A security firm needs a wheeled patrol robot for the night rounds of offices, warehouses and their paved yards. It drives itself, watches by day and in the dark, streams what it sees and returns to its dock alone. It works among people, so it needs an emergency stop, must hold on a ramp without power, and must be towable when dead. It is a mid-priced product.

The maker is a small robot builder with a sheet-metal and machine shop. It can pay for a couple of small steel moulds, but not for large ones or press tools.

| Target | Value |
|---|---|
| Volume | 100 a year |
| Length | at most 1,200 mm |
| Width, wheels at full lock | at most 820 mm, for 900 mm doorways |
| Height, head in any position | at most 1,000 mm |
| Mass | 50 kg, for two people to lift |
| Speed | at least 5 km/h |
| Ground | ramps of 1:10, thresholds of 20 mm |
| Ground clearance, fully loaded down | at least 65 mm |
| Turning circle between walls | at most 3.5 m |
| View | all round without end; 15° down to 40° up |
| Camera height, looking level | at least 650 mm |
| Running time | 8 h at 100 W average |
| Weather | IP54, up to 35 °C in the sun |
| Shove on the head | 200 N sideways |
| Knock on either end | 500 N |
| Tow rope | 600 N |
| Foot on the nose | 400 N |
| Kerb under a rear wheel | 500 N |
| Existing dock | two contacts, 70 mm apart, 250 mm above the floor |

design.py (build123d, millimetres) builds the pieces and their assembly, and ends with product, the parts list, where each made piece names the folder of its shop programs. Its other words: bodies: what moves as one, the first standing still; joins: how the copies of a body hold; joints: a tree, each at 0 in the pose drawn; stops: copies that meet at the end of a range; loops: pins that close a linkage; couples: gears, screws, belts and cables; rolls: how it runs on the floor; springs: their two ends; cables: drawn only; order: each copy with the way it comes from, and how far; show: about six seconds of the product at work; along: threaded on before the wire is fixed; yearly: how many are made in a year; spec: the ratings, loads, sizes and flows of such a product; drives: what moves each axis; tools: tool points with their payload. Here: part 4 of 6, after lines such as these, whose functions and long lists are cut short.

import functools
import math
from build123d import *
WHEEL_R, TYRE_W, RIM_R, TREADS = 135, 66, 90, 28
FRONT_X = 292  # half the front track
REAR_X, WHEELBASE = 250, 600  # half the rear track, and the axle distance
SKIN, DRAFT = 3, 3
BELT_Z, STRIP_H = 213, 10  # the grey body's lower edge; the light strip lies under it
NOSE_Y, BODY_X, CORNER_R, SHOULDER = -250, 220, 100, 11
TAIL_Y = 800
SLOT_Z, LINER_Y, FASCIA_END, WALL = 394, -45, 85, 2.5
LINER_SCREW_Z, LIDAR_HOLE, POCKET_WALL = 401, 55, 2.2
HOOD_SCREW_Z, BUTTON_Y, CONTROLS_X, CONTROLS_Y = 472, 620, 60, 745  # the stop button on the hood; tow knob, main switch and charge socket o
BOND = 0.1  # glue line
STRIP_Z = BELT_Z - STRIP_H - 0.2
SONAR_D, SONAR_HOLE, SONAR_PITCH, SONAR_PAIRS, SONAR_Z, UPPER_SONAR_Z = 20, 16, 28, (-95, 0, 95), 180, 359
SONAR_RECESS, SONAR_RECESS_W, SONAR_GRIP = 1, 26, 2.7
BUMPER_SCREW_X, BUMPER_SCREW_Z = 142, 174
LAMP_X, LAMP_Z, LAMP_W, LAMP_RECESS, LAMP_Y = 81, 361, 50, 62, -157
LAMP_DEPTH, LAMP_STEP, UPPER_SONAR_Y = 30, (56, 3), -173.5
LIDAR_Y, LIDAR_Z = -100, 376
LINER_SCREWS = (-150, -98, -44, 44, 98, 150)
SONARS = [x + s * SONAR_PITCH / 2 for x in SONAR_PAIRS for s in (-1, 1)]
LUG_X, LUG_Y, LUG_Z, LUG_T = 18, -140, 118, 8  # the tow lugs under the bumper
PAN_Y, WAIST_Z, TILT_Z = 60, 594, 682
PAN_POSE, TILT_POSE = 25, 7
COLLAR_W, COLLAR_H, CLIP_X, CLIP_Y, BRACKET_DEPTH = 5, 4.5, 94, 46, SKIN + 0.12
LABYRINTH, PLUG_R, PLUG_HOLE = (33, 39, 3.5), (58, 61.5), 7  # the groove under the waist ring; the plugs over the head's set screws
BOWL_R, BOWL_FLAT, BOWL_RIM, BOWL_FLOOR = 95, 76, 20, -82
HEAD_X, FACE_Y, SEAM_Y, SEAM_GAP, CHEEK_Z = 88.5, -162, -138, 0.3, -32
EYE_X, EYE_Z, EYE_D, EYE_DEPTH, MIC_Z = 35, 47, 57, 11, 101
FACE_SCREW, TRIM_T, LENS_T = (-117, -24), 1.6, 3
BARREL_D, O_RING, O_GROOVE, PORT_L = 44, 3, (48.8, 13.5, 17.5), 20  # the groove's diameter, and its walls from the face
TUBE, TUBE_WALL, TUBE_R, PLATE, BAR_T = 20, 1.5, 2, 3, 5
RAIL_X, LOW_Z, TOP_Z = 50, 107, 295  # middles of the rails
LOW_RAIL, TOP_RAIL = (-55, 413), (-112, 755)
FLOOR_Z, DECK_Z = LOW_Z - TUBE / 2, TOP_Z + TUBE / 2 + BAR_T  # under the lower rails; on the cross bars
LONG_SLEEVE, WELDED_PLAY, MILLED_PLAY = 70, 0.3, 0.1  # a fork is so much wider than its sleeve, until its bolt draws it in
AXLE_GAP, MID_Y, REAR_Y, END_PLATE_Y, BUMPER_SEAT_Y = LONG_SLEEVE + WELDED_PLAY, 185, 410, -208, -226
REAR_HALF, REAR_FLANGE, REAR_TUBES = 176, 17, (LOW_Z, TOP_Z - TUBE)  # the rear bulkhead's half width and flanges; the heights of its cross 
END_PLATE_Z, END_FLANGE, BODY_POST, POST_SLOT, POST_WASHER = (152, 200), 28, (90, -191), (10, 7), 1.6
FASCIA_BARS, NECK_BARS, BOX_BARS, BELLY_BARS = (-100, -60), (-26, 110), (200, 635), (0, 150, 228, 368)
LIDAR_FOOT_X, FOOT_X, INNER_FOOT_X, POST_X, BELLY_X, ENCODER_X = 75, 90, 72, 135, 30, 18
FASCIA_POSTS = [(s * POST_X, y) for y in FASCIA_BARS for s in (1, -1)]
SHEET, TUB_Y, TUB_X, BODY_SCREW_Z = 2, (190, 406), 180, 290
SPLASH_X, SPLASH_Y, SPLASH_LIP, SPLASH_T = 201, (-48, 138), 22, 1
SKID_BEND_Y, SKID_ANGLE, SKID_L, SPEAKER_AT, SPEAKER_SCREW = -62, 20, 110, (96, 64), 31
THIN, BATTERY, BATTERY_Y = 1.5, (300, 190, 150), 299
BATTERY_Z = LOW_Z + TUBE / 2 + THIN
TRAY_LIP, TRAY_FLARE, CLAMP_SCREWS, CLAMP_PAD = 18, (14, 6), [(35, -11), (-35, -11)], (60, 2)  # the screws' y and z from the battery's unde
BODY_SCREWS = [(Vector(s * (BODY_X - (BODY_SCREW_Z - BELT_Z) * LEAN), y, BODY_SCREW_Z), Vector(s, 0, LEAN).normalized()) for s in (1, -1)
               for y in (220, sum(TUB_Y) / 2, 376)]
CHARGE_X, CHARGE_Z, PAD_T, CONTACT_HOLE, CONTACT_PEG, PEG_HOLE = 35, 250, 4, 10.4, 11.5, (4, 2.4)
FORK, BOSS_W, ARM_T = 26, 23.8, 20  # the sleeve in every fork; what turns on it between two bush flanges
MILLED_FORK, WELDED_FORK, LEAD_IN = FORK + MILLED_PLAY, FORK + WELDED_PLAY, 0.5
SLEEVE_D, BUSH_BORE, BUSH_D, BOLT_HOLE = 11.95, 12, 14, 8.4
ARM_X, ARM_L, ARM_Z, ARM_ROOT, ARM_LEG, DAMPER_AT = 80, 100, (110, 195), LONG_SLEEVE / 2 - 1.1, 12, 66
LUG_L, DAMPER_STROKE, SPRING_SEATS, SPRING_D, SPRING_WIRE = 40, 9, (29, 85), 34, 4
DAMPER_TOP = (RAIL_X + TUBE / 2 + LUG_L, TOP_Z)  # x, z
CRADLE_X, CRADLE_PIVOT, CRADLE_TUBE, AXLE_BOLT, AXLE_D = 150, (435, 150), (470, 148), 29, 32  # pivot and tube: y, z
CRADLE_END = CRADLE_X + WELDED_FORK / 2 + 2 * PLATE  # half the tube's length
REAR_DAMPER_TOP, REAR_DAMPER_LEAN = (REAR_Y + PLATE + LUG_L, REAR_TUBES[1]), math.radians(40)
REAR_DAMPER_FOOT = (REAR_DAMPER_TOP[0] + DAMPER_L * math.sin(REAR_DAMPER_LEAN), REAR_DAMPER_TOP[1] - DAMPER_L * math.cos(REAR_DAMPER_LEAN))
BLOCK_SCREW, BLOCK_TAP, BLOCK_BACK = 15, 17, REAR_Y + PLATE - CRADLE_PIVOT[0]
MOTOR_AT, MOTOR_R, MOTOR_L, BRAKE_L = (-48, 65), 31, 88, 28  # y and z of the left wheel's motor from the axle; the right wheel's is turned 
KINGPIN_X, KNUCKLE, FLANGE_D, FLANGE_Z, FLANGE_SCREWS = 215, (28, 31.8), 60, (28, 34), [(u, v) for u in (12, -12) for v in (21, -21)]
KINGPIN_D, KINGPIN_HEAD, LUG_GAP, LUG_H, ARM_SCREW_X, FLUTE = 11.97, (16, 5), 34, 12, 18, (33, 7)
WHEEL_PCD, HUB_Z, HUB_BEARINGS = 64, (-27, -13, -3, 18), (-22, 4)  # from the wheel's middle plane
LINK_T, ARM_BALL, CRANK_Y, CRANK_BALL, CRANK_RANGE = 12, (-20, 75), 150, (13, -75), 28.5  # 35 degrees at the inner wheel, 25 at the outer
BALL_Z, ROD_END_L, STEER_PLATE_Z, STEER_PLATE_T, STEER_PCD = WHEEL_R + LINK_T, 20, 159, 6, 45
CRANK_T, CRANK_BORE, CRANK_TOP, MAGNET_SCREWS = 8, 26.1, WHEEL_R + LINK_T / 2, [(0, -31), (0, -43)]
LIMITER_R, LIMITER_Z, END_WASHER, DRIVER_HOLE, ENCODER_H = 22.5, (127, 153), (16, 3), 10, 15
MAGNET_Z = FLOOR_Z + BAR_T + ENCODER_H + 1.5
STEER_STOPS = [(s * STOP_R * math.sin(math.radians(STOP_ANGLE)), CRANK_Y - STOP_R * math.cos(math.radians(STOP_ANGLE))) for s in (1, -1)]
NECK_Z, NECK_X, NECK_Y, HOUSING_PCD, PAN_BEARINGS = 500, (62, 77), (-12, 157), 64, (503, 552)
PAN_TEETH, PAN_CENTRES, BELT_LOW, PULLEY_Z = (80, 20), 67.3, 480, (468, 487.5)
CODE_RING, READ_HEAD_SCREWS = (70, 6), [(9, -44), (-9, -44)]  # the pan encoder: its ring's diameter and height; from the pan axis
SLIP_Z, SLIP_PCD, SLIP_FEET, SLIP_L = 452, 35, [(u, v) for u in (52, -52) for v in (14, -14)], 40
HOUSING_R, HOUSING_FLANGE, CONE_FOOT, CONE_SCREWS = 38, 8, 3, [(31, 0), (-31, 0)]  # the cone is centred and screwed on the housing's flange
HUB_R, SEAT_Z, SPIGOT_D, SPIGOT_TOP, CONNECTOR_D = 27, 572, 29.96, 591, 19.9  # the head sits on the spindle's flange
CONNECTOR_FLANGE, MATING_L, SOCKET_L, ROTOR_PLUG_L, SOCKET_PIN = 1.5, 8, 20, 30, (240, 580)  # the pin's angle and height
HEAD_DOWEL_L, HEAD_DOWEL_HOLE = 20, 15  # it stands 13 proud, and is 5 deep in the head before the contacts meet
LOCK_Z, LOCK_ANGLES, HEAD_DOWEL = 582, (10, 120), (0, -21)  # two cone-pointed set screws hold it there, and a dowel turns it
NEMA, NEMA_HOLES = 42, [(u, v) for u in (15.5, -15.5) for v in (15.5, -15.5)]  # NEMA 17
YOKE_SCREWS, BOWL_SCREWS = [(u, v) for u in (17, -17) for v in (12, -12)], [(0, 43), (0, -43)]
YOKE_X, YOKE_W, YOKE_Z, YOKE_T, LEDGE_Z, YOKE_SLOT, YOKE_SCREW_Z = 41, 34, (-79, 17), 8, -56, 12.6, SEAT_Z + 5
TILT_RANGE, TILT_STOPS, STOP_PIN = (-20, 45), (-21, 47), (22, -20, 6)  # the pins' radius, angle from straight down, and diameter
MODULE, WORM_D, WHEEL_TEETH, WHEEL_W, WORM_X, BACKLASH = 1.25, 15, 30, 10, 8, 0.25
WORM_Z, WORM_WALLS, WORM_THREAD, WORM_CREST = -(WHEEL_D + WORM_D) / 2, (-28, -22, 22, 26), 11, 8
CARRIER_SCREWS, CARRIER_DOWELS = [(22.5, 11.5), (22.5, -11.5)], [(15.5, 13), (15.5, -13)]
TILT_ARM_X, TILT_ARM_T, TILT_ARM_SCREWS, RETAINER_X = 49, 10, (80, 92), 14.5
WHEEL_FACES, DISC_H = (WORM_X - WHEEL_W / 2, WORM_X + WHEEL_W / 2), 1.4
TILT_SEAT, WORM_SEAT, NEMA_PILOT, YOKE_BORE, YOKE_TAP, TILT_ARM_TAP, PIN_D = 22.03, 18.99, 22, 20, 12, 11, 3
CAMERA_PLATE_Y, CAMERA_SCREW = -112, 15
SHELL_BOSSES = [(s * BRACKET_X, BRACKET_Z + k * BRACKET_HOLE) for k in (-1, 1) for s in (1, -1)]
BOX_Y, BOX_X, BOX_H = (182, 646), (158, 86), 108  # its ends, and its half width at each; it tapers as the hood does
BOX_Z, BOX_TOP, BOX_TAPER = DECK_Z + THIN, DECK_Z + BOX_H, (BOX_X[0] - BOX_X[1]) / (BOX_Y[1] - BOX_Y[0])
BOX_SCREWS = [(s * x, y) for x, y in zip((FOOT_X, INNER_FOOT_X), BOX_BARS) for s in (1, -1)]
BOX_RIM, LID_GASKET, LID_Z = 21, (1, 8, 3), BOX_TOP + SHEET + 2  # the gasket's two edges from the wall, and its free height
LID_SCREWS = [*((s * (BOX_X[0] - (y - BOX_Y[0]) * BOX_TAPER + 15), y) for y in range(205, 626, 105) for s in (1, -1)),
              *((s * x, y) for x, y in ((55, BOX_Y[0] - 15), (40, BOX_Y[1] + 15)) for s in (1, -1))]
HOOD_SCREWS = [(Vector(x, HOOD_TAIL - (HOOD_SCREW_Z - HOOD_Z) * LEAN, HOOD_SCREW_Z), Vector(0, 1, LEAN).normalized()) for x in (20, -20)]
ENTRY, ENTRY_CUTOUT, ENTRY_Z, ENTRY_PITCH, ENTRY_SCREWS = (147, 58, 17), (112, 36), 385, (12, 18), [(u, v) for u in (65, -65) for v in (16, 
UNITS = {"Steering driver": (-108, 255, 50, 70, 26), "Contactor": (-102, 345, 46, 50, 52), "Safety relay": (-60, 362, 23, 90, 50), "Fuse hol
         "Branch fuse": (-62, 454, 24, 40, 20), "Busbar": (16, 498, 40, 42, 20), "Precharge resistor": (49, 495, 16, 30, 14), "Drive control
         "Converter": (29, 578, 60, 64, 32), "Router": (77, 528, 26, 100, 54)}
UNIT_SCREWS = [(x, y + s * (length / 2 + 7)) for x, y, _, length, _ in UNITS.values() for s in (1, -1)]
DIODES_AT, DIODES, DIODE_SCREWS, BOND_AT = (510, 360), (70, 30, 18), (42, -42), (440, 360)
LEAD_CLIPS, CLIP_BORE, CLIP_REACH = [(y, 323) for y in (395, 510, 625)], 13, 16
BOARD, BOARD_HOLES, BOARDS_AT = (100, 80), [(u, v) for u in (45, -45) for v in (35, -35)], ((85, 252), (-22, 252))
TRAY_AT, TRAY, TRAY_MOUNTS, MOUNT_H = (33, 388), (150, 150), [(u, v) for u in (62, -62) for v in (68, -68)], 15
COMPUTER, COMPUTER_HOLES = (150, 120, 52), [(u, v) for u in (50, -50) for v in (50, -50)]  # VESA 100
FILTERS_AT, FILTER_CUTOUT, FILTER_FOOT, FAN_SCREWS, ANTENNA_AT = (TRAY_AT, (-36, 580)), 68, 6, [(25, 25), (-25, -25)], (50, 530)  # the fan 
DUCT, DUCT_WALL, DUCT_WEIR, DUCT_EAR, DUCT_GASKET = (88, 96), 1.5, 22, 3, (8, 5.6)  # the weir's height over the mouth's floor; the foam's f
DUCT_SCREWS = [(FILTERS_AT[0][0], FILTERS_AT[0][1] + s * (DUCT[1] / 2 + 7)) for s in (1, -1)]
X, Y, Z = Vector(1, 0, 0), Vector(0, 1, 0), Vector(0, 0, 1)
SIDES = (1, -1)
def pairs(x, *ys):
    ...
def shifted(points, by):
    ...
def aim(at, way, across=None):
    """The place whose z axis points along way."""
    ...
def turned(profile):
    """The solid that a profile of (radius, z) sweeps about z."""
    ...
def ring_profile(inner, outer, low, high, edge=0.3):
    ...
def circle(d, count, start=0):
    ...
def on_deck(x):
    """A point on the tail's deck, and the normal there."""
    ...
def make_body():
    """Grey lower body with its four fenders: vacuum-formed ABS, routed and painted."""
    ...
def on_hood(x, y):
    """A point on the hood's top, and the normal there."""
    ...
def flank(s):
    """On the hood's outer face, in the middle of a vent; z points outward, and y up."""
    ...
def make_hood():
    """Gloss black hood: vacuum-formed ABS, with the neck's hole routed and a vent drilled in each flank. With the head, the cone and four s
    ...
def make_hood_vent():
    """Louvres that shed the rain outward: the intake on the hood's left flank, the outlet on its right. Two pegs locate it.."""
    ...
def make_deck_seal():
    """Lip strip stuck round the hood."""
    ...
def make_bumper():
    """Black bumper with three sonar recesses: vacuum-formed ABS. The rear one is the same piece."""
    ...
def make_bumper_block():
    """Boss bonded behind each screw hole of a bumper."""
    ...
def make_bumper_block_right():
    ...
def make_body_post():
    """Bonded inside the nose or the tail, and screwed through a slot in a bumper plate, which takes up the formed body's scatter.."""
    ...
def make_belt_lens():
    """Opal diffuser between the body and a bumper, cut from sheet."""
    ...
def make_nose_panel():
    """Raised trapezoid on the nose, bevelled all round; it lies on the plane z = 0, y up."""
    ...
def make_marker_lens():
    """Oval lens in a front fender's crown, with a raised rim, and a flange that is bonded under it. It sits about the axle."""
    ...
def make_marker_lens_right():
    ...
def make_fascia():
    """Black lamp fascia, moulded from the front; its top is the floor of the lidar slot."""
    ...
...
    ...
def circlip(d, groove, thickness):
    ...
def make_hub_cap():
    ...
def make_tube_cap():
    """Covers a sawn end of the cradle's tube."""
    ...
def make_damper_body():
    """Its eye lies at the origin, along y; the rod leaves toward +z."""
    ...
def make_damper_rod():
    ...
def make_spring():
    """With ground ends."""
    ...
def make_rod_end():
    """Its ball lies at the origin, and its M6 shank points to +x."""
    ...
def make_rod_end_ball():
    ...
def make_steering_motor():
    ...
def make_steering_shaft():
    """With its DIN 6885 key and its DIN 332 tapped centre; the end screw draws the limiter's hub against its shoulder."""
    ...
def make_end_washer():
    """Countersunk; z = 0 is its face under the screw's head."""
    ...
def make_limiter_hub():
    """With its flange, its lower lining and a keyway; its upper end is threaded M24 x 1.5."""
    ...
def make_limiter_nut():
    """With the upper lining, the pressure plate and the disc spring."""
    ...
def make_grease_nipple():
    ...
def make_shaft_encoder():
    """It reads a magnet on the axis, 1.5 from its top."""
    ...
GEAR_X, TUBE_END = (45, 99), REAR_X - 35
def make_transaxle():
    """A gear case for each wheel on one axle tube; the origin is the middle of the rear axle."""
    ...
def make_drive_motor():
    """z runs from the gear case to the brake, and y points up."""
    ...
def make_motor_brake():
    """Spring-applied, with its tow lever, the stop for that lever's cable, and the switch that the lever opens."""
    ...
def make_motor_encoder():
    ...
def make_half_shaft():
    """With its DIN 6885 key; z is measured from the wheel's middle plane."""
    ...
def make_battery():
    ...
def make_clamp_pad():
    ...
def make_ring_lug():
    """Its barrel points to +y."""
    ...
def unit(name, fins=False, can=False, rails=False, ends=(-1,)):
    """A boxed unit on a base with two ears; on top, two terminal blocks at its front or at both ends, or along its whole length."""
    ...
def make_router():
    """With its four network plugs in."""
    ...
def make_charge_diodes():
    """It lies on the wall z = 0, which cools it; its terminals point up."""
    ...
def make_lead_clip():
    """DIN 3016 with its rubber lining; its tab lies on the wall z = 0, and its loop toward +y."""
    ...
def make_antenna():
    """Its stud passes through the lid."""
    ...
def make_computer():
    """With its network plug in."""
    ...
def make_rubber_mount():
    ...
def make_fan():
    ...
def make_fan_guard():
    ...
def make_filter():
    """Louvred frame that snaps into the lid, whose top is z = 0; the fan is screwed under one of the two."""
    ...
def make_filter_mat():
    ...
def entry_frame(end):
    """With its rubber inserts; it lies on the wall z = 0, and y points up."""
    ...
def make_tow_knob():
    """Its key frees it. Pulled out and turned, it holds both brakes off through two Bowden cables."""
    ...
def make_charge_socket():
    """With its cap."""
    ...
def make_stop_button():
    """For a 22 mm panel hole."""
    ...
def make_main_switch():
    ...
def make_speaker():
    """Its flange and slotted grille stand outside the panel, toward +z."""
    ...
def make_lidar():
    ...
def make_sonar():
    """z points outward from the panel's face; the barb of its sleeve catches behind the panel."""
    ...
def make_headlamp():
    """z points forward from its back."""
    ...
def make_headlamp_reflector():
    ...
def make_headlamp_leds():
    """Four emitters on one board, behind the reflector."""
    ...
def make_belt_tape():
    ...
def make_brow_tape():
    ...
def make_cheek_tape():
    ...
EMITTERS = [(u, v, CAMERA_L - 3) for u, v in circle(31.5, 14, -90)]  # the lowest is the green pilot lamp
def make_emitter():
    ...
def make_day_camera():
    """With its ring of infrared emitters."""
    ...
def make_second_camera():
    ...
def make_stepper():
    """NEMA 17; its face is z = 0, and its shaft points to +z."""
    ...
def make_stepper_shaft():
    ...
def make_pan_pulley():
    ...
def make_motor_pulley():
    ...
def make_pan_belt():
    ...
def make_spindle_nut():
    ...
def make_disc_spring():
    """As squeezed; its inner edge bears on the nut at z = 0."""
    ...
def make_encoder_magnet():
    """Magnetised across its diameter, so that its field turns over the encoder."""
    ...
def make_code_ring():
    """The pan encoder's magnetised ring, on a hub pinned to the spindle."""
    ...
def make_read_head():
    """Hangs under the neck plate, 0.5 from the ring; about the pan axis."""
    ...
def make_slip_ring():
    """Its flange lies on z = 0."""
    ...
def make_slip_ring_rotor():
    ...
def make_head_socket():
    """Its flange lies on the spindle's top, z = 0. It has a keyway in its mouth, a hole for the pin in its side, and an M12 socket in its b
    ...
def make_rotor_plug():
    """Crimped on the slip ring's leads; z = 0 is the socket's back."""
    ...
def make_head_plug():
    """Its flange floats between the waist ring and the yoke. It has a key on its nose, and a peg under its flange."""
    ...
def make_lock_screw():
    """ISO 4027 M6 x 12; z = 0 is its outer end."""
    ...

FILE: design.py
def make_cone_plug():
    """z is measured from the pan axis."""
    (inside, outside), r = PLUG_R, PLUG_HOLE / 2
    return turned([(0, inside - 2), (r - 0.5, inside - 2), (r + 0.5, inside), (r, inside), (r, outside), (4.7, outside), (4.7, outside + 1), (0, outside + 1)])


# ================================================================ places
def across(y):
    """For a plate drawn in x and z: it reaches from y toward the nose."""
    return Plane.XZ.offset(-y).location


def along(x):
    """For a plate drawn in y and z: it reaches from x toward the robot's left."""
    return Plane.YZ.offset(x).location


def on(points, z, way=Z):
    return [aim((x, y, z), way, X) for x, y in points]


def side(s):
    return Rot(0, 0, 90 - 90 * s)


TAIL = Pos(0, NOSE_Y + TAIL_Y, 0) * Rot(0, 0, 180)  # turns what is at the nose to the tail
ENDS = (Pos(), TAIL)
NOSE_WALL = Pos(0, NOSE_Y, BELT_Z) * Rot(90 - DRAFT, 0, 0)
PAN = Pos(0, PAN_Y, 0) * Rot(0, 0, PAN_POSE)
BOWL = PAN * Pos(0, 0, TILT_Z)
HEAD = BOWL * Rot(-TILT_POSE, 0, 0)
KNUCKLES = [aim((s * KINGPIN_X, 0, WHEEL_R), s * X, Y) for s in SIDES]
FRONT_WHEELS = [aim((s * FRONT_X, 0, WHEEL_R), s * X, Y) for s in SIDES]
REAR_WHEELS = [aim((s * REAR_X, WHEELBASE, WHEEL_R), s * X, Y) for s in SIDES]
WHEELS = FRONT_WHEELS + REAR_WHEELS
INNER = [Vector(s * ARM_X, 0, z) for s in SIDES for z in ARM_Z]  # left lower, left upper, right lower, right upper
OUTER = [Vector(s * (ARM_X + ARM_L), 0, z) for s in SIDES for z in ARM_Z]
FEET = [*(Vector(s * (ARM_X + DAMPER_AT), 0, ARM_Z[1]) for s in SIDES), *(Vector(s * CRADLE_X, *REAR_DAMPER_FOOT) for s in SIDES)]
TOPS = [*(Vector(s * DAMPER_TOP[0], 0, DAMPER_TOP[1]) for s in SIDES), *(Vector(s * CRADLE_X, *REAR_DAMPER_TOP) for s in SIDES)]
EYE_AXES = [-Y, -Y, X, -X]  # the way that each damper's bolt heads face
DAMPERS = [aim(foot, top - foot, axis.cross(top - foot)) for foot, top, axis in zip(FEET, TOPS, EYE_AXES)]
PIVOTS = [Vector(s * CRADLE_X, *CRADLE_PIVOT) for s in SIDES]
CRADLE_PLATES = [s * CRADLE_X + x for s in SIDES for x in (WELDED_FORK / 2, -WELDED_FORK / 2 - PLATE)]
# forks of plate: four damper tops, two rear damper feet, two cradle pivots, four axle bolts
PLATE_FORKS = [*zip(TOPS, EYE_AXES), *zip(FEET[2:], EYE_AXES[2:]), *zip(PIVOTS, EYE_AXES[2:]),
               *((Vector(s * CRADLE_X, WHEELBASE + k * AXLE_BOLT, WHEEL_R), s * X) for s in SIDES for k in SIDES)]
ARM_FORKS = [*OUTER, *FEET[:2]]
BALLS = [at for s in SIDES for at in (Vector(s * CRANK_BALL[0], CRANK_Y + CRANK_BALL[1], BALL_Z), Vector(s * (KINGPIN_X + ARM_BALL[0]), ARM_BALL[1], BALL_Z))]
ROD_ENDS = [aim(at, Z, k * X) for at, k in zip(BALLS, (1, -1, -1, 1))]
STEER_MOTOR = Pos(0, CRANK_Y, STEER_PLATE_Z + STEER_PLATE_T)
SHAFT_FOOT = aim((0, CRANK_Y, LIMITER_Z[0] - END_WASHER[1]), -Z)
DRIVE_MOTORS = [Pos(0, WHEELBASE, WHEEL_R) * side(s) * aim((GEAR_X[0], *MOTOR_AT), -X, -Y) for s in SIDES]
BATTERY_AT = Pos(0, BATTERY_Y, BATTERY_Z)
CLAMP_AT = BATTERY_AT * along(-BATTERY[0] / 2 - THIN - PLATE)
SPEAKER = SKID_RAMP.location * aim((*SPEAKER_AT, 0), -Z, X)
LAMPS = [aim((s * LAMP_X, LAMP_Y + LAMP_DEPTH, LAMP_Z), -Y, X) for s in SIDES]
CLIPS = [aim(*on_hood(s * CLIP_X, CLIP_Y), s * X) for s in SIDES]
HOOD_BRACKETS = [aim(*on_hood(s * CLIP_X, CLIP_Y), X) for s in SIDES]
STOP_BUTTON, TOW_KNOB, MAIN_SWITCH, CHARGE_SOCKET = PANEL_UNITS = [aim(*on_hood(0, BUTTON_Y), X), *(aim(*on_deck(k * CONTROLS_X), X) for k in (-1, 0, 1))]
ENTRIES = [aim((0, BOX_Y[0], ENTRY_Z), -Y, X), aim((0, BOX_Y[1], ENTRY_Z), Y, -X)]
FILTERS = [Pos(*at, LID_Z + THIN) for at in FILTERS_AT]
FAN = FILTERS[0] * Pos(0, 0, -FILTER_FOOT - 15)
NECK = Pos(0, PAN_Y, 0)
CHARGE_DIODES, BOND_STUD = (box_wall(*place) * Pos(0, 0, THIN) for place in (DIODES_AT, BOND_AT))
WALL_CLIPS = [box_wall(*place) * Rot(0, 180, 0) for place in LEAD_CLIPS]
CHARGE = TAIL * NOSE_WALL * Pos(0, CHARGE_Z - BELT_Z, 0)
CONTACT_BACKS = [CHARGE * aim((s * CHARGE_X, 0, -SKIN), -Z, -X) for s in SIDES]
PAN_STEPPER = aim((0, PAN_Y + PAN_CENTRES, NECK_Z), -Z, X)
TILT_STEPPER = BOWL * aim((WORM_X, WORM_WALLS[3], WORM_Z), -Y, Z)
WORM_AT = BOWL * aim((WORM_X, 0, WORM_Z), Y, -Z)
WORM_BEARING = BOWL * aim((WORM_X, WORM_WALLS[0], WORM_Z), -Y, X)
TILT_BEARINGS = [BOWL * aim((s * YOKE_X, 0, 0), s * X) for s in SIDES]
TILT_ENCODER = BOWL * aim((WALL - BOWL_FLAT, 0, 0), X, Y)
CAMERAS = [HEAD * aim((s * EYE_X, CAMERA_PLATE_Y, EYE_Z), -Y, X) for s in SIDES]
TRAY_Z = BOX_Z + MOUNT_H


def unit_at(name):
    return Pos(*UNITS[name][:2], BOX_Z)


if __name__ == "__main__":
    lower_rail, upper_rail, bulkhead, tow_rib, damper_lug = make_lower_rail(), make_upper_rail(), make_bulkhead(), make_tow_rib(), make_damper_lug()
    cross_bar, belly_bar, cradle_plate, pivot_block = make_cross_bar(), make_belly_bar(), make_cradle_plate(), make_pivot_block()
    wishbone, upright, knuckle, stub_axle, kingpin, steering_arm = make_wishbone(), make_upright(), make_knuckle(), make_stub_axle(), make_kingpin(), make_steering_arm()
    short_sleeve, long_sleeve, hub_spacer, front_hub, rear_hub = make_short_sleeve(), make_long_sleeve(), make_hub_spacer(), make_front_hub(), make_rear_hub()
    damper_body, damper_rod, spring, tie_rod, rod_end, rod_end_ball = make_damper_body(), make_damper_rod(), make_spring(), make_tie_rod(), make_rod_end(), make_rod_end_ball()
    tyre, rim, hub_cap, half_shaft, hub_circlip = make_tyre(), make_rim(), make_hub_cap(), make_half_shaft(), circlip(35, 37, 1.5)
    bumper, block_left, block_right, belt_lens, belt_tape, sonar = make_bumper(), make_bumper_block(), make_bumper_block_right(), make_belt_lens(), make_belt_tape(), make_sonar()
    headlamp, reflector, leds, neck_clip, contact = make_headlamp(), make_headlamp_reflector(), make_headlamp_leds(), make_neck_clip(), make_charge_contact()
    fascia_post, hood_vent, lead_clip = make_fascia_post(), make_hood_vent(), make_lead_clip()
    stepper, stepper_shaft, tilt_arm, cheek_lens, cheek_tape = make_stepper(), make_stepper_shaft(), make_tilt_arm(), make_cheek_lens(), make_cheek_tape()
    rubber_mount, air_filter, neck_leg = make_rubber_mount(), make_filter(), make_neck_leg()
    bush, clinch_m3, clinch_m4, clinch_m5 = flanged(BUSH_BORE, BUSH_D, 10, 20, 1), flanged(3, 4.2, 0.9, 6.3, 1.5), flanged(4, 5.4, 0.9, 7.9, 2), flanged(5, 6.4, 0.9, 8.7, 2)
    spring_pin = turned(ring_profile(1.8, PIN_D, 0, 24))
    assembly = Compound(children=[
        *[aim((s * RAIL_X, LOW_RAIL[0], LOW_Z), Y, X) * lower_rail for s in SIDES],  # Lower rail
        *[aim((s * RAIL_X, TOP_RAIL[0], TOP_Z), Y, X) * upper_rail for s in SIDES],  # Upper rail
        *[across(y) * bulkhead for y in (-AXLE_GAP / 2, AXLE_GAP / 2 + PLATE, MID_Y + PLATE)],  # Bulkhead
        aim((0, REAR_Y, 0), Y, -X) * make_rear_bulkhead(),  # Rear bulkhead-1
        *[aim((2 * PLATE + 1 - REAR_HALF, REAR_Y + PLATE + TUBE / 2, z), X, Y) * make_cross_tube() for z in REAR_TUBES],  # Cross tube
        *[end * aim((0, END_PLATE_Y, 0), Y, -X) * make_bumper_plate() for end in ENDS],  # Bumper plate
        *[end * aim((s * BUMPER_SCREW_X, END_PLATE_Y + PLATE, BUMPER_SCREW_Z), Y) * clinch_m4 for end in ENDS for s in SIDES],  # Bumper nut
        *[along(s * (RAIL_X + TUBE / 2 + PLATE / 2) - PLATE / 2) * make_tail_rib() for s in SIDES],  # Tail rib
        *[along(s * LUG_X - LUG_T / 2) * tow_rib for s in SIDES],  # Tow rib
        *[side(s) * Pos(RAIL_X + TUBE / 2, 0, TOP_Z) * across(y) * damper_lug for s in SIDES for y in (WELDED_FORK / 2 + PLATE, -WELDED_FORK / 2)],  # Damper lug
        *[Pos(0, REAR_Y + PLATE + TUBE, REAR_TUBES[1]) * along(x) * make_rear_damper_lug() for x in CRADLE_PLATES],  # Rear damper lug
        *[Pos(0, y, DECK_Z - BAR_T) * cross_bar for y in FASCIA_BARS],  # Cross bar
        *[Pos(0, y, DECK_Z - BAR_T) * make_deck_bar() for y in (*NECK_BARS, *BOX_BARS)],  # Deck bar
        *[Pos(0, y, FLOOR_Z) * belly_bar for y in BELLY_BARS],  # Belly bar
        Pos(0, 0, STEER_PLATE_Z) * make_steering_plate(),  # Steering plate-1
        BATTERY_AT * make_battery_tray(),  # Battery tray-1
        # front suspension
        *[side(s) * Pos(ARM_X, 0, z) * wishbone for s in SIDES for z in ARM_Z],  # Wishbone
        *[aim(at + Y * k * ARM_ROOT, k * Y) * bush for at in INNER for k in SIDES],  # Wishbone bush
        *[aim(at - Y * LONG_SLEEVE / 2, Y) * long_sleeve for at in INNER],  # Long sleeve
        *[aim(at - Y * (AXLE_GAP / 2 + PLATE), -Y) * screw("ISO4762", 8, 90) for at in INNER],  # Inner bolt
        *[aim(at + Y * (AXLE_GAP / 2 + PLATE), Y) * nut(8) for at in INNER],  # Inner nut
        *[side(s) * Pos(KINGPIN_X, 0, WHEEL_R) * across(0) * upright for s in SIDES],  # Upright
        *[aim(at + Y * k * BOSS_W / 2, k * Y) * bush for at in OUTER for k in SIDES],  # Upright bush
        *[aim(at - Y * FORK / 2, Y) * short_sleeve for at in ARM_FORKS],  # Short sleeve
        *[aim(at - Y * (FORK / 2 + ARM_LEG), -Y) * screw("ISO4762", 8, 60) for at in ARM_FORKS],  # Outer bolt
        *[aim(at + Y * (FORK / 2 + ARM_LEG), Y) * nut(8) for at in ARM_FORKS],  # Outer nut
        *[aim(at - way * FORK / 2, way) * short_sleeve for at, way in PLATE_FORKS[:8]],  # Short sleeve
        *[aim(at + way * (WELDED_FORK / 2 + PLATE), way) * screw("ISO4762", 8, 45) for at, way in PLATE_FORKS],  # Fork bolt
        *[aim(at - way * (WELDED_FORK / 2 + PLATE), -way) * nut(8) for at, way in PLATE_FORKS],  # Fork nut
        *[at * damper_body for at in DAMPERS],  # Damper body
        *[at * damper_rod for at in DAMPERS],  # Damper rod
        *[at * Pos(0, 0, SPRING_SEATS[0]) * spring for at in DAMPERS],  # Spring
        # knuckles and wheels
        *[at * knuckle for at in KNUCKLES],  # Knuckle
        *[at * aim((0, k * KNUCKLE[1] / 2, 0), k * Y) * bush for at in KNUCKLES for k in SIDES],  # Kingpin bush
        *[at * stub_axle for at in KNUCKLES],  # Stub axle
        *[at * aim((u, v, FLANGE_Z[0]), -Z) * screw("ISO4762", 5, 16) for at in KNUCKLES for u, v in FLANGE_SCREWS],  # Flange screw
        *[Pos(s * KINGPIN_X, 0, WHEEL_R) * Rot(0, 90 - 90 * s, 0) * steering_arm for s in SIDES],  # Steering arm
        *[at * aim((-KNUCKLE[0] / 2, 0, ARM_SCREW_X), -X) * screw("ISO4762", 6, 40) for at in KNUCKLES],  # Arm screw
        *[Pos(s * KINGPIN_X, 0, WHEEL_R - KINGPIN_L / 2) * kingpin for s in SIDES],  # Kingpin
        *[Pos(s * KINGPIN_X, 0, WHEEL_R + KINGPIN_L / 2) * ring(8.4, 16, 0, 1.6) for s in SIDES],  # Kingpin washer
        *[Pos(s * KINGPIN_X, 0, WHEEL_R + KINGPIN_L / 2 + 1.6) * nut(8) for s in SIDES],  # Kingpin nut
        *[side(s) * aim((KINGPIN_X, -KINGPIN_D / 2 - 5, WHEEL_R - (LUG_GAP + LUG_H) / 2), -Y) * screw("ISO4026", 4, 5) for s in SIDES],  # Kingpin set screw
        *[at * aim((-KNUCKLE[0] / 2, 0, 0), -X, Y) * make_grease_nipple() for at in KNUCKLES],  # Grease nipple
        *[at * front_hub for at in FRONT_WHEELS],  # Front hub
        *[at * Pos(0, 0, z) * ring(15, 21.4, 0, 11) for at in FRONT_WHEELS for z in HUB_BEARINGS],  # Hub bearing inner
        *[at * Pos(0, 0, z) * ring(21.9, 35, 0, 11) for at in FRONT_WHEELS for z in HUB_BEARINGS],  # Hub bearing outer
        *[at * Pos(0, 0, HUB_BEARINGS[0] + 11) * hub_spacer for at in FRONT_WHEELS],  # Hub spacer
        *[at * Pos(0, 0, HUB_BEARINGS[0] - 1.5) * hub_circlip for at in FRONT_WHEELS],  # Hub circlip
        *[at * Pos(0, 0, HUB_BEARINGS[1] + 11) * ring(13, 20, 0, 2) for at in FRONT_WHEELS],  # Bearing washer
        *[at * Pos(0, 0, HUB_BEARINGS[1] + 13) * nut(12) for at in FRONT_WHEELS],  # Axle nut
        *[at * Pos(0, 0, HUB_Z[3] + 2.5) * nut(12) for at in REAR_WHEELS],  # Axle nut
        *[at * Pos(0, 0, HUB_Z[3]) * ring(13, 24, 0, 2.5) for at in REAR_WHEELS],  # Axle washer
        *[at * rear_hub for at in REAR_WHEELS],  # Rear hub
        *[at * rim for at in WHEELS],  # Rim
        *[at * tyre for at in WHEELS],  # Tyre
        *[at * Pos(u, v, 3) * screw("ISO4762", 6, 16) for at in WHEELS for u, v in circle(WHEEL_PCD, 4)],  # Wheel screw
        *[at * hub_cap for at in WHEELS],  # Hub cap
        # steering
        STEER_MOTOR * make_steering_motor(),  # Steering motor-1
        STEER_MOTOR * make_steering_shaft(),  # Steering motor shaft-1
        *[STEER_MOTOR * aim((u, v, -STEER_PLATE_T), -Z) * screw("ISO4762", 5, 14) for u, v in circle(STEER_PCD, 4, 45)],  # Steering motor screw
        Pos(0, CRANK_Y, 0) * make_limiter_hub(),  # Limiter hub-1
        Pos(0, CRANK_Y, CRANK_TOP) * make_crank(),  # Crank-1
        Pos(0, CRANK_Y, 0) * make_limiter_nut(),  # Limiter nut-1
        SHAFT_FOOT * make_end_washer(),  # Limiter washer-1
        SHAFT_FOOT * screw("ISO10642", 4, 12),  # Limiter end screw-1
        Pos(0, CRANK_Y, 0) * make_magnet_arm(),  # Magnet arm-1
        *[at * screw("ISO7380", 3, 20) for at in on(shifted(MAGNET_SCREWS, (0, CRANK_Y)), MAGNET_Z, -Z)],  # Magnet arm screw
        *[at * make_encoder_magnet() for at in (Pos(0, CRANK_Y, MAGNET_Z), HEAD * along(-SHAFT_END - 3))],  # Encoder magnet
        Pos(0, CRANK_Y, FLOOR_Z + BAR_T) * make_shaft_encoder(),  # Steering encoder-1
        *[at * screw("ISO7380", 3, 10) for at in on(pairs(ENCODER_X, CRANK_Y), FLOOR_Z, -Z)],  # Encoder screw
        *[at * make_stop_screw() for at in on(STEER_STOPS, STEER_PLATE_Z + STEER_PLATE_T)],  # Stop screw
        *[at * nut(8) for at in on(STEER_STOPS, STEER_PLATE_Z, -Z)],  # Stop nut
        *[at * rod_end for at in ROD_ENDS],  # Rod end
        *[at * rod_end_ball for at in ROD_ENDS],  # Rod end ball
        *[at * aim((ROD_END_L, 0, 0), -X, Y) * nut(6, 3) for at in ROD_ENDS],  # Rod nut
        *[at * aim((ROD_END_L, 0, 0), X, Y) * tie_rod for at in ROD_ENDS[::2]],  # Tie rod
        *[at * Pos(0, 0, LINK_T / 2) * screw("ISO7380", 6, 20) for at in ROD_ENDS],  # Rod end screw
        # rear axle
        *[Pos(at) * along(0) * pivot_block for at in PIVOTS],  # Pivot block
        *[aim(at + X * k * BOSS_W / 2, k * X) * bush for at in PIVOTS for k in SIDES],  # Cradle bush
        *[aim((at.X, REAR_Y, at.Z + k * BLOCK_SCREW), -Y) * screw("ISO4762", 6, 16) for at in PIVOTS for k in SIDES],  # Block screw
        *[along(x) * cradle_plate for x in CRADLE_PLATES],  # Cradle plate
        aim((-CRADLE_END, *CRADLE_TUBE), X, Y) * make_cradle_tube(),  # Cradle tube-1
        *[aim((s * CRADLE_END, *CRADLE_TUBE), X * s, Y) * make_tube_cap() for s in SIDES],  # Tube cap
        Pos(0, WHEELBASE, WHEEL_R) * make_transaxle(),  # Transaxle-1
        *[at * make_drive_motor() for at in DRIVE_MOTORS],  # Drive motor
        *[at * Pos(0, 0, MOTOR_L) * make_motor_brake() for at in DRIVE_MOTORS],  # Motor brake
        *[at * Pos(0, 0, MOTOR_L + BRAKE_L) * make_motor_encoder() for at in DRIVE_MOTORS],  # Motor encoder
        *[at * half_shaft for at in REAR_WHEELS],  # Half shaft
        # battery and electronics
        BATTERY_AT * make_battery(),  # Battery-1
        *[Pos(s * RAIL_X, BATTERY_Y, TOP_Z - TUBE / 2) * make_battery_guide() for s in SIDES],  # Battery guide
        CLAMP_AT * make_battery_clamp(),  # Battery clamp-1
        CLAMP_AT * Pos(0, 18, PLATE) * make_clamp_pad(),  # Clamp pad-1
        *[CLAMP_AT * Pos(u, v, PLATE + THIN) * clinch_m5 for u, v in CLAMP_SCREWS],  # Clamp nut
        *[CLAMP_AT * aim((u, v, 0), -Z) * screw("ISO4762", 5, 10) for u, v in CLAMP_SCREWS],  # Clamp screw
        Pos() * make_electronics_box(),  # Electronics box-1
        across(BOX_Y[0] + THIN) * make_box_front(),  # Box front-1
        across(BOX_Y[1]) * make_box_back(),  # Box back-1
        Pos() * make_box_rim(),  # Box rim-1
        *[at * clinch_m4 for at in on(BOX_NUTS, DECK_Z, -Z)],  # Box nut

        *[at * clinch_m4 for at in on(LID_SCREWS, BOX_TOP + SHEET)],  # Lid nut
        *[aim(at - way * (SKIN + SHEET), -way) * clinch_m4 for at, way in HOOD_SCREWS],  # Hood nut
        *[at * ring(3, 4.2, 0, 10) for at in on(STANDOFFS, DECK_Z)],  # Standoff
        ENTRIES[0] * entry_frame(0),  # Front entry-1
        ENTRIES[1] * entry_frame(1),  # Rear entry-1
        *[at * aim((u, v, -THIN), -Z) * clinch_m4 for at in ENTRIES for u, v in ENTRY_SCREWS],  # Entry nut
        *[at * Pos(u, v, ENTRY[2]) * screw("ISO7380", 4, 25) for at in ENTRIES for u, v in ENTRY_SCREWS],  # Entry screw
        *[at * screw("ISO7380", 5, 8) for at in on(BOX_SCREWS, BOX_Z) + on(pairs(FOOT_X, *NECK_BARS), DECK_Z + SPLASH_T + SHEET)],  # Deck screw
        *[at * screw("ISO7380", 5, 8) for at in on(pairs(LIDAR_FOOT_X, LIDAR_Y), DECK_Z + SHEET)],  # Deck screw
        CHARGE_DIODES * make_charge_diodes(),  # Charge diodes-1
        *[CHARGE_DIODES * aim((u, 0, -THIN), -Z) * clinch_m4 for u in DIODE_SCREWS],  # Diode nut
        *[CHARGE_DIODES * Pos(u, 0, 3) * screw("ISO7380", 4, 8) for u in DIODE_SCREWS],  # Diode screw
        BOND_STUD * aim((0, 0, -THIN), -Z) * screw("ISO7380", 6, 14),  # Bond screw-1
        BOND_STUD * ring(6.4, 12, 0, 1.6),  # Bond washer-1
        BOND_STUD * Pos(0, 0, 1.6) * make_ring_lug(),  # Bond lug-1
        BOND_STUD * Pos(0, 0, 2.6) * nut(6),  # Bond nut-1
        *[at * lead_clip for at in WALL_CLIPS],  # Lead clip
        *[at * aim((0, 0, -THIN), -Z) * clinch_m4 for at in WALL_CLIPS],  # Lead clip nut
        *[at * Pos(0, 0, 1.6) * screw("ISO7380", 4, 8) for at in WALL_CLIPS],  # Lead clip screw
        unit_at("Steering driver") * unit("Steering driver", fins=True),  # Steering driver-1
        unit_at("Contactor") * unit("Contactor", can=True),  # Contactor-1
        unit_at("Safety relay") * unit("Safety relay", rails=True),  # Safety relay-1
        unit_at("Fuse holder") * unit("Fuse holder"),  # Fuse holder-1
        unit_at("Branch fuse") * unit("Branch fuse"),  # Branch fuse-1
        unit_at("Busbar") * unit("Busbar", rails=True),  # Busbar-1
        unit_at("Precharge resistor") * unit("Precharge resistor"),  # Precharge resistor-1
        unit_at("Drive controller") * unit("Drive controller", fins=True, ends=SIDES),  # Drive controller-1
        unit_at("Converter") * unit("Converter", fins=True),  # Converter-1
        unit_at("Router") * make_router(),  # Router-1
        *[at * screw("ISO7380", 4, 8) for at in on(UNIT_SCREWS, BOX_Z + 3)],  # Unit screw
        Pos(*BOARDS_AT[0], DECK_Z + 10) * make_body_board(),  # Body board-1
        Pos(*BOARDS_AT[1], DECK_Z + 10) * make_pan_tilt_board(),  # Pan-tilt board-1
        *[at * screw("ISO7380", 3, 6) for at in on(STANDOFFS, DECK_Z + 11.6)],  # Board screw
        *[at * rubber_mount for at in on(shifted(TRAY_MOUNTS, TRAY_AT), BOX_Z)],  # Rubber mount
        Pos(*TRAY_AT, TRAY_Z) * make_computer_tray(),  # Computer tray-1
        Pos(*TRAY_AT, TRAY_Z + SHEET) * make_computer(),  # Computer-1
        *[at * screw("ISO7380", 4, 8) for at in on(shifted(COMPUTER_HOLES, TRAY_AT), TRAY_Z, -Z)],  # Computer screw
        *[at * screw("ISO7380", 4, 8) for at in on(shifted(TRAY_MOUNTS, TRAY_AT), TRAY_Z + SHEET)],  # Tray screw
        Pos(0, 0, BOX_TOP + SHEET) * make_lid_gasket(),  # Lid gasket-1
        Pos(0, 0, LID_Z) * make_box_lid(),  # Box lid-1
        *[at * screw("ISO7380", 4, 8) for at in on(LID_SCREWS, LID_Z + THIN)],  # Lid screw
        *[at * air_filter for at in FILTERS],  # Filter
        *[at * make_filter_mat() for at in FILTERS],  # Filter mat
        FAN * make_fan(),  # Fan-1
        FAN * Pos(0, 0, -1) * make_fan_guard(),  # Fan guard-1
        *[FAN * aim((u, v, -1), -Z) * screw("ISO7380", 4, 20) for u, v in FAN_SCREWS],  # Fan screw
        Pos(*ANTENNA_AT, LID_Z + THIN) * make_antenna(),  # Antenna-1
        aim((*ANTENNA_AT, LID_Z), -Z) * nut(16, 5),  # Antenna nut-1
        Pos() * make_intake_duct(),  # Intake duct-1
        flank(1) * Pos(0, 0, -SKIN - DUCT_GASKET[1]) * make_duct_gasket(),  # Duct gasket-1
        *[at * clinch_m4 for at in on(DUCT_SCREWS, LID_Z, -Z)],  # Duct nut
        *[at * screw("ISO7380", 4, 8) for at in on(DUCT_SCREWS, LID_Z + THIN + DUCT_EAR)],  # Duct screw
        # shells and lamps
        Pos() * make_body(),  # Body-1
        *[aim(at, way) * screw("ISO7380", 5, 8) for at, way in BODY_SCREWS],  # Body screw
        *[end * Pos(s * BODY_POST[0], 0, 0) * make_body_post() for end in ENDS for s in SIDES],  # Body post
        *[end * at * ring(4, 5, -6, 0) for end in ENDS for at in on(pairs(*BODY_POST), END_PLATE_Z[1], -Z)],  # Post insert
        *[end * at * ring(4.3, 12, 0, POST_WASHER) for end in ENDS for at in on(pairs(*BODY_POST), END_PLATE_Z[1] - PLATE, -Z)],  # Post washer
        *[end * at * screw("ISO7380", 4, 10) for end in ENDS for at in on(pairs(*BODY_POST), END_PLATE_Z[1] - PLATE - POST_WASHER, -Z)],  # Post screw
        Pos() * make_deck_seal(),  # Deck seal-1
        NOSE_WALL * Pos(0, 0, BOND) * make_nose_panel(),  # Nose panel-1
        Pos(0, 0, WHEEL_R) * make_marker_lens(),  # Left marker lens-1
        Pos(0, 0, WHEEL_R) * make_marker_lens_right(),  # Right marker lens-1
        CHARGE * make_charge_pad(),  # Charge pad-1
        *[CHARGE * Pos(s * CHARGE_X, 0, PAD_T) * contact for s in SIDES],  # Charge contact
        *[at * ring(6.4, 18, 0, 1.6) for at in CONTACT_BACKS],  # Contact washer
        *[at * Pos(0, 0, 1.6) * make_ring_lug() for at in CONTACT_BACKS],  # Contact lug
        *[at * Pos(0, 0, 2.6) * nut(6) for at in CONTACT_BACKS],  # Contact nut
        *[at * make_belly_tub() for at in (Pos(), Pos(0, sum(TUB_Y), 0) * side(-1))],  # Belly tub
        *[aim(at - way * (SKIN + SHEET), -way) * clinch_m5 for at, way in BODY_SCREWS],  # Tub nut
        Pos() * make_skid_plate(),  # Skid plate-1
        *[at * screw("ISO7380", 5, 8) for at in on(pairs(BELLY_X, *BELLY_BARS), FLOOR_Z - SHEET, -Z)],  # Belly screw
        SPEAKER * make_speaker(),  # Speaker-1
        *[SPEAKER * Pos(s * SPEAKER_SCREW, 0, 5) * screw("ISO4762", 3, 10) for s in SIDES],  # Speaker screw
        *[SPEAKER * aim((s * SPEAKER_SCREW, 0, -SHEET), -Z) * clinch_m3 for s in SIDES],  # Speaker nut
        *[end * bumper for end in ENDS],  # Bumper
        *[end * block_left for end in ENDS],  # Left bumper block
        *[end * block_right for end in ENDS],  # Right bumper block
        *[end * aim((s * BUMPER_SCREW_X, BUMPER_SEAT_Y, BUMPER_SCREW_Z), -Y) * screw("ISO4762", 4, 25) for end in ENDS for s in SIDES],  # Bumper screw
        *[end * aim((x, NOSE_Y + SONAR_RECESS, SONAR_Z), -Y) * sonar for end in ENDS for x in SONARS],  # Sonar
        *[aim((s * SONAR_PITCH / 2, UPPER_SONAR_Y, UPPER_SONAR_Z), -Y) * sonar for s in SIDES],  # Sonar
        Pos(0, 0, STRIP_Z) * belt_lens,  # Belt lens-1
        TAIL * Pos(0, 0, STRIP_Z) * belt_lens,  # Tail lens-1
        *[end * Pos(0, 0, STRIP_Z) * belt_tape for end in ENDS],  # Belt tape
        Pos() * make_fascia(),  # Fascia-1
        *[Pos(s * POST_X, 0, 0) * fascia_post for s in SIDES],  # Fascia post
        *[at * ring(4, 5, -6, 0) for at in on(FASCIA_POSTS, DECK_Z, -Z)],  # Fascia insert
        *[at * screw("ISO7380", 4, 12) for at in on(FASCIA_POSTS, DECK_Z - BAR_T, -Z)],  # Fascia screw
        *[at * headlamp for at in LAMPS],  # Headlamp
        *[at * reflector for at in LAMPS],  # Headlamp reflector
        *[at * leds for at in LAMPS],  # Headlamp LEDs
        *[at * aim((k * 16, 0, -POCKET_WALL), -Z) * screw("ISO7380", 4, 10) for at in LAMPS for k in SIDES],  # Lamp screw
        Pos() * make_brow_lens(),  # Brow lens-1
        Pos() * make_brow_tape(),  # Brow tape-1
        Pos() * make_lidar_bracket(),  # Lidar bracket-1
        Pos(0, LIDAR_Y, LIDAR_Z) * make_lidar(),  # Lidar-1
        *[at * screw("ISO7380", 3, 8) for at in on(pairs(16, LIDAR_Y), LIDAR_Z - SHEET, -Z)],  # Lidar screw
        Pos() * make_slot_liner(),  # Slot liner-1
        *[aim((x, LINER_Y - 2.5, LINER_SCREW_Z), -Y) * screw("TAPPING", 2.9, 9.5) for x in LINER_SCREWS],  # Liner screw
        Pos() * make_hood(),  # Hood-1
        *[aim(at, way) * screw("ISO7380", 4, 8) for at, way in HOOD_SCREWS],  # Hood screw
        *[flank(s) * hood_vent for s in SIDES],  # Hood vent
        STOP_BUTTON * make_stop_button(),  # Stop button-1
        TOW_KNOB * make_tow_knob(),  # Tow knob-1
        MAIN_SWITCH * make_main_switch(),  # Main switch-1
        CHARGE_SOCKET * make_charge_socket(),  # Charge socket-1
        *[at * aim((0, 0, -SKIN), -Z) * nut(22, 5) for at in PANEL_UNITS],  # Panel nut
        Pos() * make_neck_cone(),  # Neck cone-1
        Pos() * make_cone_gasket(),  # Cone gasket-1
        *[NECK * at * screw("ISO4762", 3, 10) for at in on(CONE_SCREWS, NECK_Z + HOUSING_FLANGE + CONE_FOOT)],  # Cone screw
        *[PAN * at * make_cone_plug() for at in lock_places(LOCK_Z)],  # Cone plug
        *[at * neck_clip for at in CLIPS],  # Neck clip
        *[at * Pos(0, 0, 3.5) * screw("ISO7380", 3, 12) for at in CLIPS],  # Clip screw
        *[at * aim((0, 0, -BRACKET_DEPTH - SHEET), -Z) * clinch_m3 for at in HOOD_BRACKETS],  # Clip nut
        # pan drive
        Pos(0, 0, DECK_Z) * make_splash_deck(),  # Splash deck-1
        Pos(0, 0, NECK_Z - PLATE) * make_neck_plate(),  # Neck plate-1
        *[at * neck_leg for at in (Pos(), Pos(0, sum(NECK_BARS), 0) * side(-1))],  # Neck leg
        *[at * make_hood_bracket() for at in HOOD_BRACKETS],  # Hood bracket
        Pos(0, PAN_Y, 0) * make_pan_housing(),  # Pan housing-1
        *[at * screw("ISO7380", 4, 10) for at in on(shifted(circle(HOUSING_PCD, 4, 45), (0, PAN_Y)), NECK_Z - PLATE, -Z)],  # Housing screw
        *[Pos(0, PAN_Y, z) * ring(30, 33.8, 0, 7) for z in PAN_BEARINGS],  # Pan bearing inner
        *[Pos(0, PAN_Y, z) * ring(34.2, 42, 0, 7) for z in PAN_BEARINGS],  # Pan bearing outer
        Pos(0, PAN_Y, PAN_BEARINGS[0] - 1.75) * circlip(42, 44.5, 1.75),  # Pan retaining ring-1
        PAN * make_pan_spindle(),  # Pan spindle-1
        PAN * Pos(0, 0, PAN_BEARINGS[0] + 7) * make_pan_spacer(),  # Pan spacer-1
        PAN * Pos(0, 0, PULLEY_Z[1] + CODE_RING[1]) * make_encoder_spacer(),  # Encoder spacer-1
        PAN * Pos(0, 0, PULLEY_Z[1]) * make_code_ring(),  # Code ring-1
        PAN * aim((22, 0, CODE_SCREW_Z), X) * screw("ISO4026", 3, 10),  # Code ring pin-1
        NECK * Pos(0, 0, NECK_Z - PLATE) * make_read_head(),  # Pan encoder-1
        *[NECK * at * screw("ISO7380", 3, 8) for at in on(READ_HEAD_SCREWS, NECK_Z)],  # Read head screw
        PAN * Pos(0, 0, BELT_LOW) * make_pan_pulley(),  # Pan pulley-1
        PAN * aim((21, 0, PULLEY_SCREW_Z), X) * screw("ISO4026", 4, 10),  # Pulley pin-1
        PAN * aim((0, 0, PULLEY_Z[0]), -Z) * make_spindle_nut(),  # Spindle nut-1
        *[at * stepper for at in (PAN_STEPPER, TILT_STEPPER)],  # Stepper
        *[at * stepper_shaft for at in (PAN_STEPPER, TILT_STEPPER)],  # Stepper shaft
        *[PAN_STEPPER * Pos(u, v, PLATE) * screw("ISO4762", 3, 8) for u, v in NEMA_HOLES],  # Pan motor screw
        Pos(0, PAN_Y + PAN_CENTRES, BELT_LOW) * make_motor_pulley(),  # Motor pulley-1
        aim((7, PAN_Y + PAN_CENTRES, BELT_LOW + 11), X) * screw("ISO4026", 3, 5),  # Pulley set screw-1
        Pos(0, PAN_Y, BELT_LOW) * make_pan_belt(),  # Pan belt-1
        NECK * make_slip_ring_bracket(),  # Slip ring bracket-1
        *[NECK * at * screw("ISO7380", 3, 6) for at in on(circle(SLIP_PCD, 3), SLIP_Z - SHEET, -Z) + on(SLIP_FEET, NECK_Z - PLATE - SHEET, -Z)],  # Slip ring screw
        NECK * Pos(0, 0, SLIP_Z) * make_slip_ring(),  # Slip ring-1
        PAN * Pos(0, 0, SLIP_Z) * make_slip_ring_rotor(),  # Slip ring rotor-1
        PAN * ring(7.6, 20.3, SPINDLE_END, SPINDLE_END + 8),  # Rotor bush-1
        PAN * Pos(0, 0, SPIGOT_TOP) * make_head_socket(),  # Head socket-1
        PAN * Pos(0, 0, SPIGOT_TOP - SOCKET_L) * make_rotor_plug(),  # Rotor plug-1
        PAN * socket_pin() * Pos(0, 0, 14) * screw("ISO4026", 3, 6),  # Socket pin-1
        PAN * Pos(*HEAD_DOWEL, SEAT_Z - 7) * dowel(4, HEAD_DOWEL_L),  # Head dowel-1
        *[PAN * at * Pos(0, 0, (SPIGOT_D - DIMPLE_D) / 2 + LOCK_Z - DIMPLE_Z + 12.75) * make_lock_screw() for at in lock_places(LOCK_Z)],  # Lock screw
        PAN * make_waist_ring(),  # Waist ring-1
        PAN * make_head_plug(),  # Head plug-1
        BOWL * make_bowl(),  # Bowl-1
        *[BOWL * at * screw("ISO7380", 3, 8) for at in on(BOWL_SCREWS, BOWL_FLOOR + 3)],  # Bowl screw
        # tilt drive
        BOWL * across(0) * make_yoke(),  # Yoke-1
        *[PAN * at * screw("ISO4762", 4, 35) for at in on(YOKE_SCREWS, YOKE_SCREW_Z, -Z)],  # Yoke screw
        *[BOWL * aim((s * (YOKE_X - YOKE_T), *from_down(*STOP_PIN[:2])), s * X) * dowel(STOP_PIN[2], 20) for s in SIDES],  # Stop pin
        *[BOWL * at * dowel(PIN_D, 12) for at in on(CARRIER_DOWELS, LEDGE_Z - 6)],  # Carrier dowel
        TILT_ENCODER * make_shaft_encoder(),  # Tilt encoder-1
        *[TILT_ENCODER * aim((s * ENCODER_X, 0, -WALL), -Z) * screw("ISO10642", 3, 8) for s in SIDES],  # Tilt encoder screw
        BOWL * along(WORM_X) * make_worm_carrier(),  # Worm carrier-1
        *[BOWL * at * screw("ISO4762", 4, 14) for at in on(CARRIER_SCREWS, LEDGE_Z + 6)],  # Carrier screw
        *[TILT_STEPPER * Pos(u, v, 4) * screw("ISO4762", 3, 8) for u, v in NEMA_HOLES],  # Tilt motor screw
        WORM_AT * make_worm(),  # Worm-1
        WORM_AT * aim((-6, 0, WORM_SCREW_Z), -X) * screw("ISO4026", 3, 4),  # Worm set screw-1
        WORM_BEARING * ring(6, 10.2, -4.5, 1.5),  # Worm bearing inner-1
        WORM_BEARING * flanged(10.6, 19, 4.5, 22, 1.5),  # Worm bearing outer-1
        WORM_BEARING * Pos(0, 0, 1.5) * nut(5),  # Worm nut-1
        WORM_BEARING * Pos(0, 0, 1.5) * make_worm_retainer(),  # Worm retainer-1
        *[WORM_BEARING * Pos(s * RETAINER_X, 0, 1.5 + SHEET) * screw("ISO7380", 3, 8) for s in SIDES],  # Retainer screw
        *[at * ring(10, 16.2, -4.5, 1.5) for at in TILT_BEARINGS],  # Tilt bearing inner
        *[at * flanged(16.6, 22, 4.5, 25, 1.5) for at in TILT_BEARINGS],  # Tilt bearing outer
        *[at * ring(10, 16, 1.5, 2.9) for at in TILT_BEARINGS],  # Tilt shim
        HEAD * along(0) * make_tilt_shaft(),  # Tilt shaft-1
        HEAD * along(WORM_X) * make_worm_wheel(),  # Worm wheel-1
        HEAD * along(WHEEL_FACES[0] - DISC_H) * make_disc_spring(),  # Disc spring-1
        *[HEAD * along(WHEEL_FACES[0] - DISC_H - 6 * k) * nut(12, 6) for k in (1, 2)],  # Clutch nut
        *[HEAD * along(s * TILT_ARM_X) * tilt_arm for s in SIDES],  # Tilt arm
        *[HEAD * aim((s * TILT_ARM_X, -12, 0), Y) * spring_pin for s in SIDES],  # Arm pin
        # head
        HEAD * across(CAMERA_PLATE_Y + PLATE) * make_camera_plate(),  # Camera plate-1
        *[HEAD * aim((x, CAMERA_PLATE_Y, z), -Y) * screw("ISO4762", 4, 10) for x, z in pairs(TILT_ARM_X, *TILT_ARM_SCREWS)],  # Plate screw
        CAMERAS[0] * make_second_camera(),  # Second camera-1
        CAMERAS[1] * make_day_camera(),  # Day camera-1
        CAMERAS[1] * Pos(EMITTERS[0]) * make_emitter(),  # Pilot lamp-1
        *[HEAD * aim((s * EYE_X, FACE_Y + sum(O_GROOVE[1:]) / 2, EYE_Z), Y) * o_ring(BARREL_D, O_RING) for s in SIDES],  # Camera seal
        *[HEAD * aim((x, CAMERA_PLATE_Y + PLATE, z), Y) * screw("ISO7380", 3, 8) for x, z in CAMERA_SCREWS],  # Camera screw
        HEAD * make_head_shell(),  # Head shell-1
        HEAD * make_shell_bracket(),  # Shell bracket-1
        HEAD * make_shell_bracket_right(),  # Right shell bracket-1
        HEAD * make_neck_baffle(),  # Neck baffle-1
        HEAD * make_neck_wiper(),  # Neck wiper-1
        *[HEAD * aim((x, CAMERA_PLATE_Y + PLATE, z), -Y) * ring(3, 4, -5, 0) for x, z in SHELL_BOSSES],  # Head insert
        *[HEAD * aim((x, CAMERA_PLATE_Y, z), -Y) * screw("ISO7380", 3, 8) for x, z in SHELL_BOSSES],  # Shell screw
        HEAD * make_head_face(),  # Face-1
        HEAD * make_seam_gasket(),  # Seam gasket-1
        HEAD * make_chin(),  # Chin-1
        *[HEAD * cheek(s) * aim((*FACE_SCREW, -s * (WALL + 0.3)), s * Z) * ring(3, 4, -5, 0) for s in SIDES],  # Head insert
        *[HEAD * cheek(s) * aim((*FACE_SCREW, s * TRIM_T), s * Z) * screw("ISO7380", 3, 10) for s in SIDES],  # Face screw
        HEAD * aim((0, FACE_Y + 3, MIC_Z), Y) * turned([(0, 0), (4.85, 0), (4.85, 5), (0, 5)]),  # Microphone-1
        *[HEAD * cheek(s) * Pos(0, 0, s * (LENS_T / 2 - WALL) - LENS_T / 2) * cheek_lens for s in SIDES],  # Cheek lens
        *[HEAD * cheek(s) * Pos(0, 0, -s * (WALL + 0.6) - 0.6) * cheek_tape for s in SIDES],  # Cheek tape
        HEAD * cheek(1) * make_cheek_trim(),  # Left cheek trim-1
        HEAD * cheek(-1) * Rot(180, 0, 0) * make_cheek_trim_right(),  # Right cheek trim-1
    ])


# ================================================================ the product
def n(name, *numbers):
    """Copies by number: n("Pin", 1, 3), or n("Pin", range(1, 5))."""
    return [f"{name}-{k}" for item in numbers for k in (item if isinstance(item, range) else [item])]


def first(name, count):
    return n(name, range(1, count + 1))


def at(place, point=(0, 0, 0)):
    return [round(v, 3) for v in (place * Pos(point)).position]


def way(place, direction):
    return [round(v, 6) for v in (place * Pos(direction)).position - place.position]


def made(folder, material, finish, *threads):
    return {"folder": folder, "material": material, "finish": finish, **({"threads": list(threads)} if threads else {})}


def bought(name, finish, grams, *threads, **more):
    return {"bought": name, "finish": finish, "grams": grams, **({"threads": list(threads)} if threads else {}), **more}


PITCHES = {3: 0.5, 4: 0.7, 5: 0.8, 6: 1, 8: 1.25, 12: 1.75, 16: 1.5, 22: 1.5, 24: 1.5, 30: 1.5}
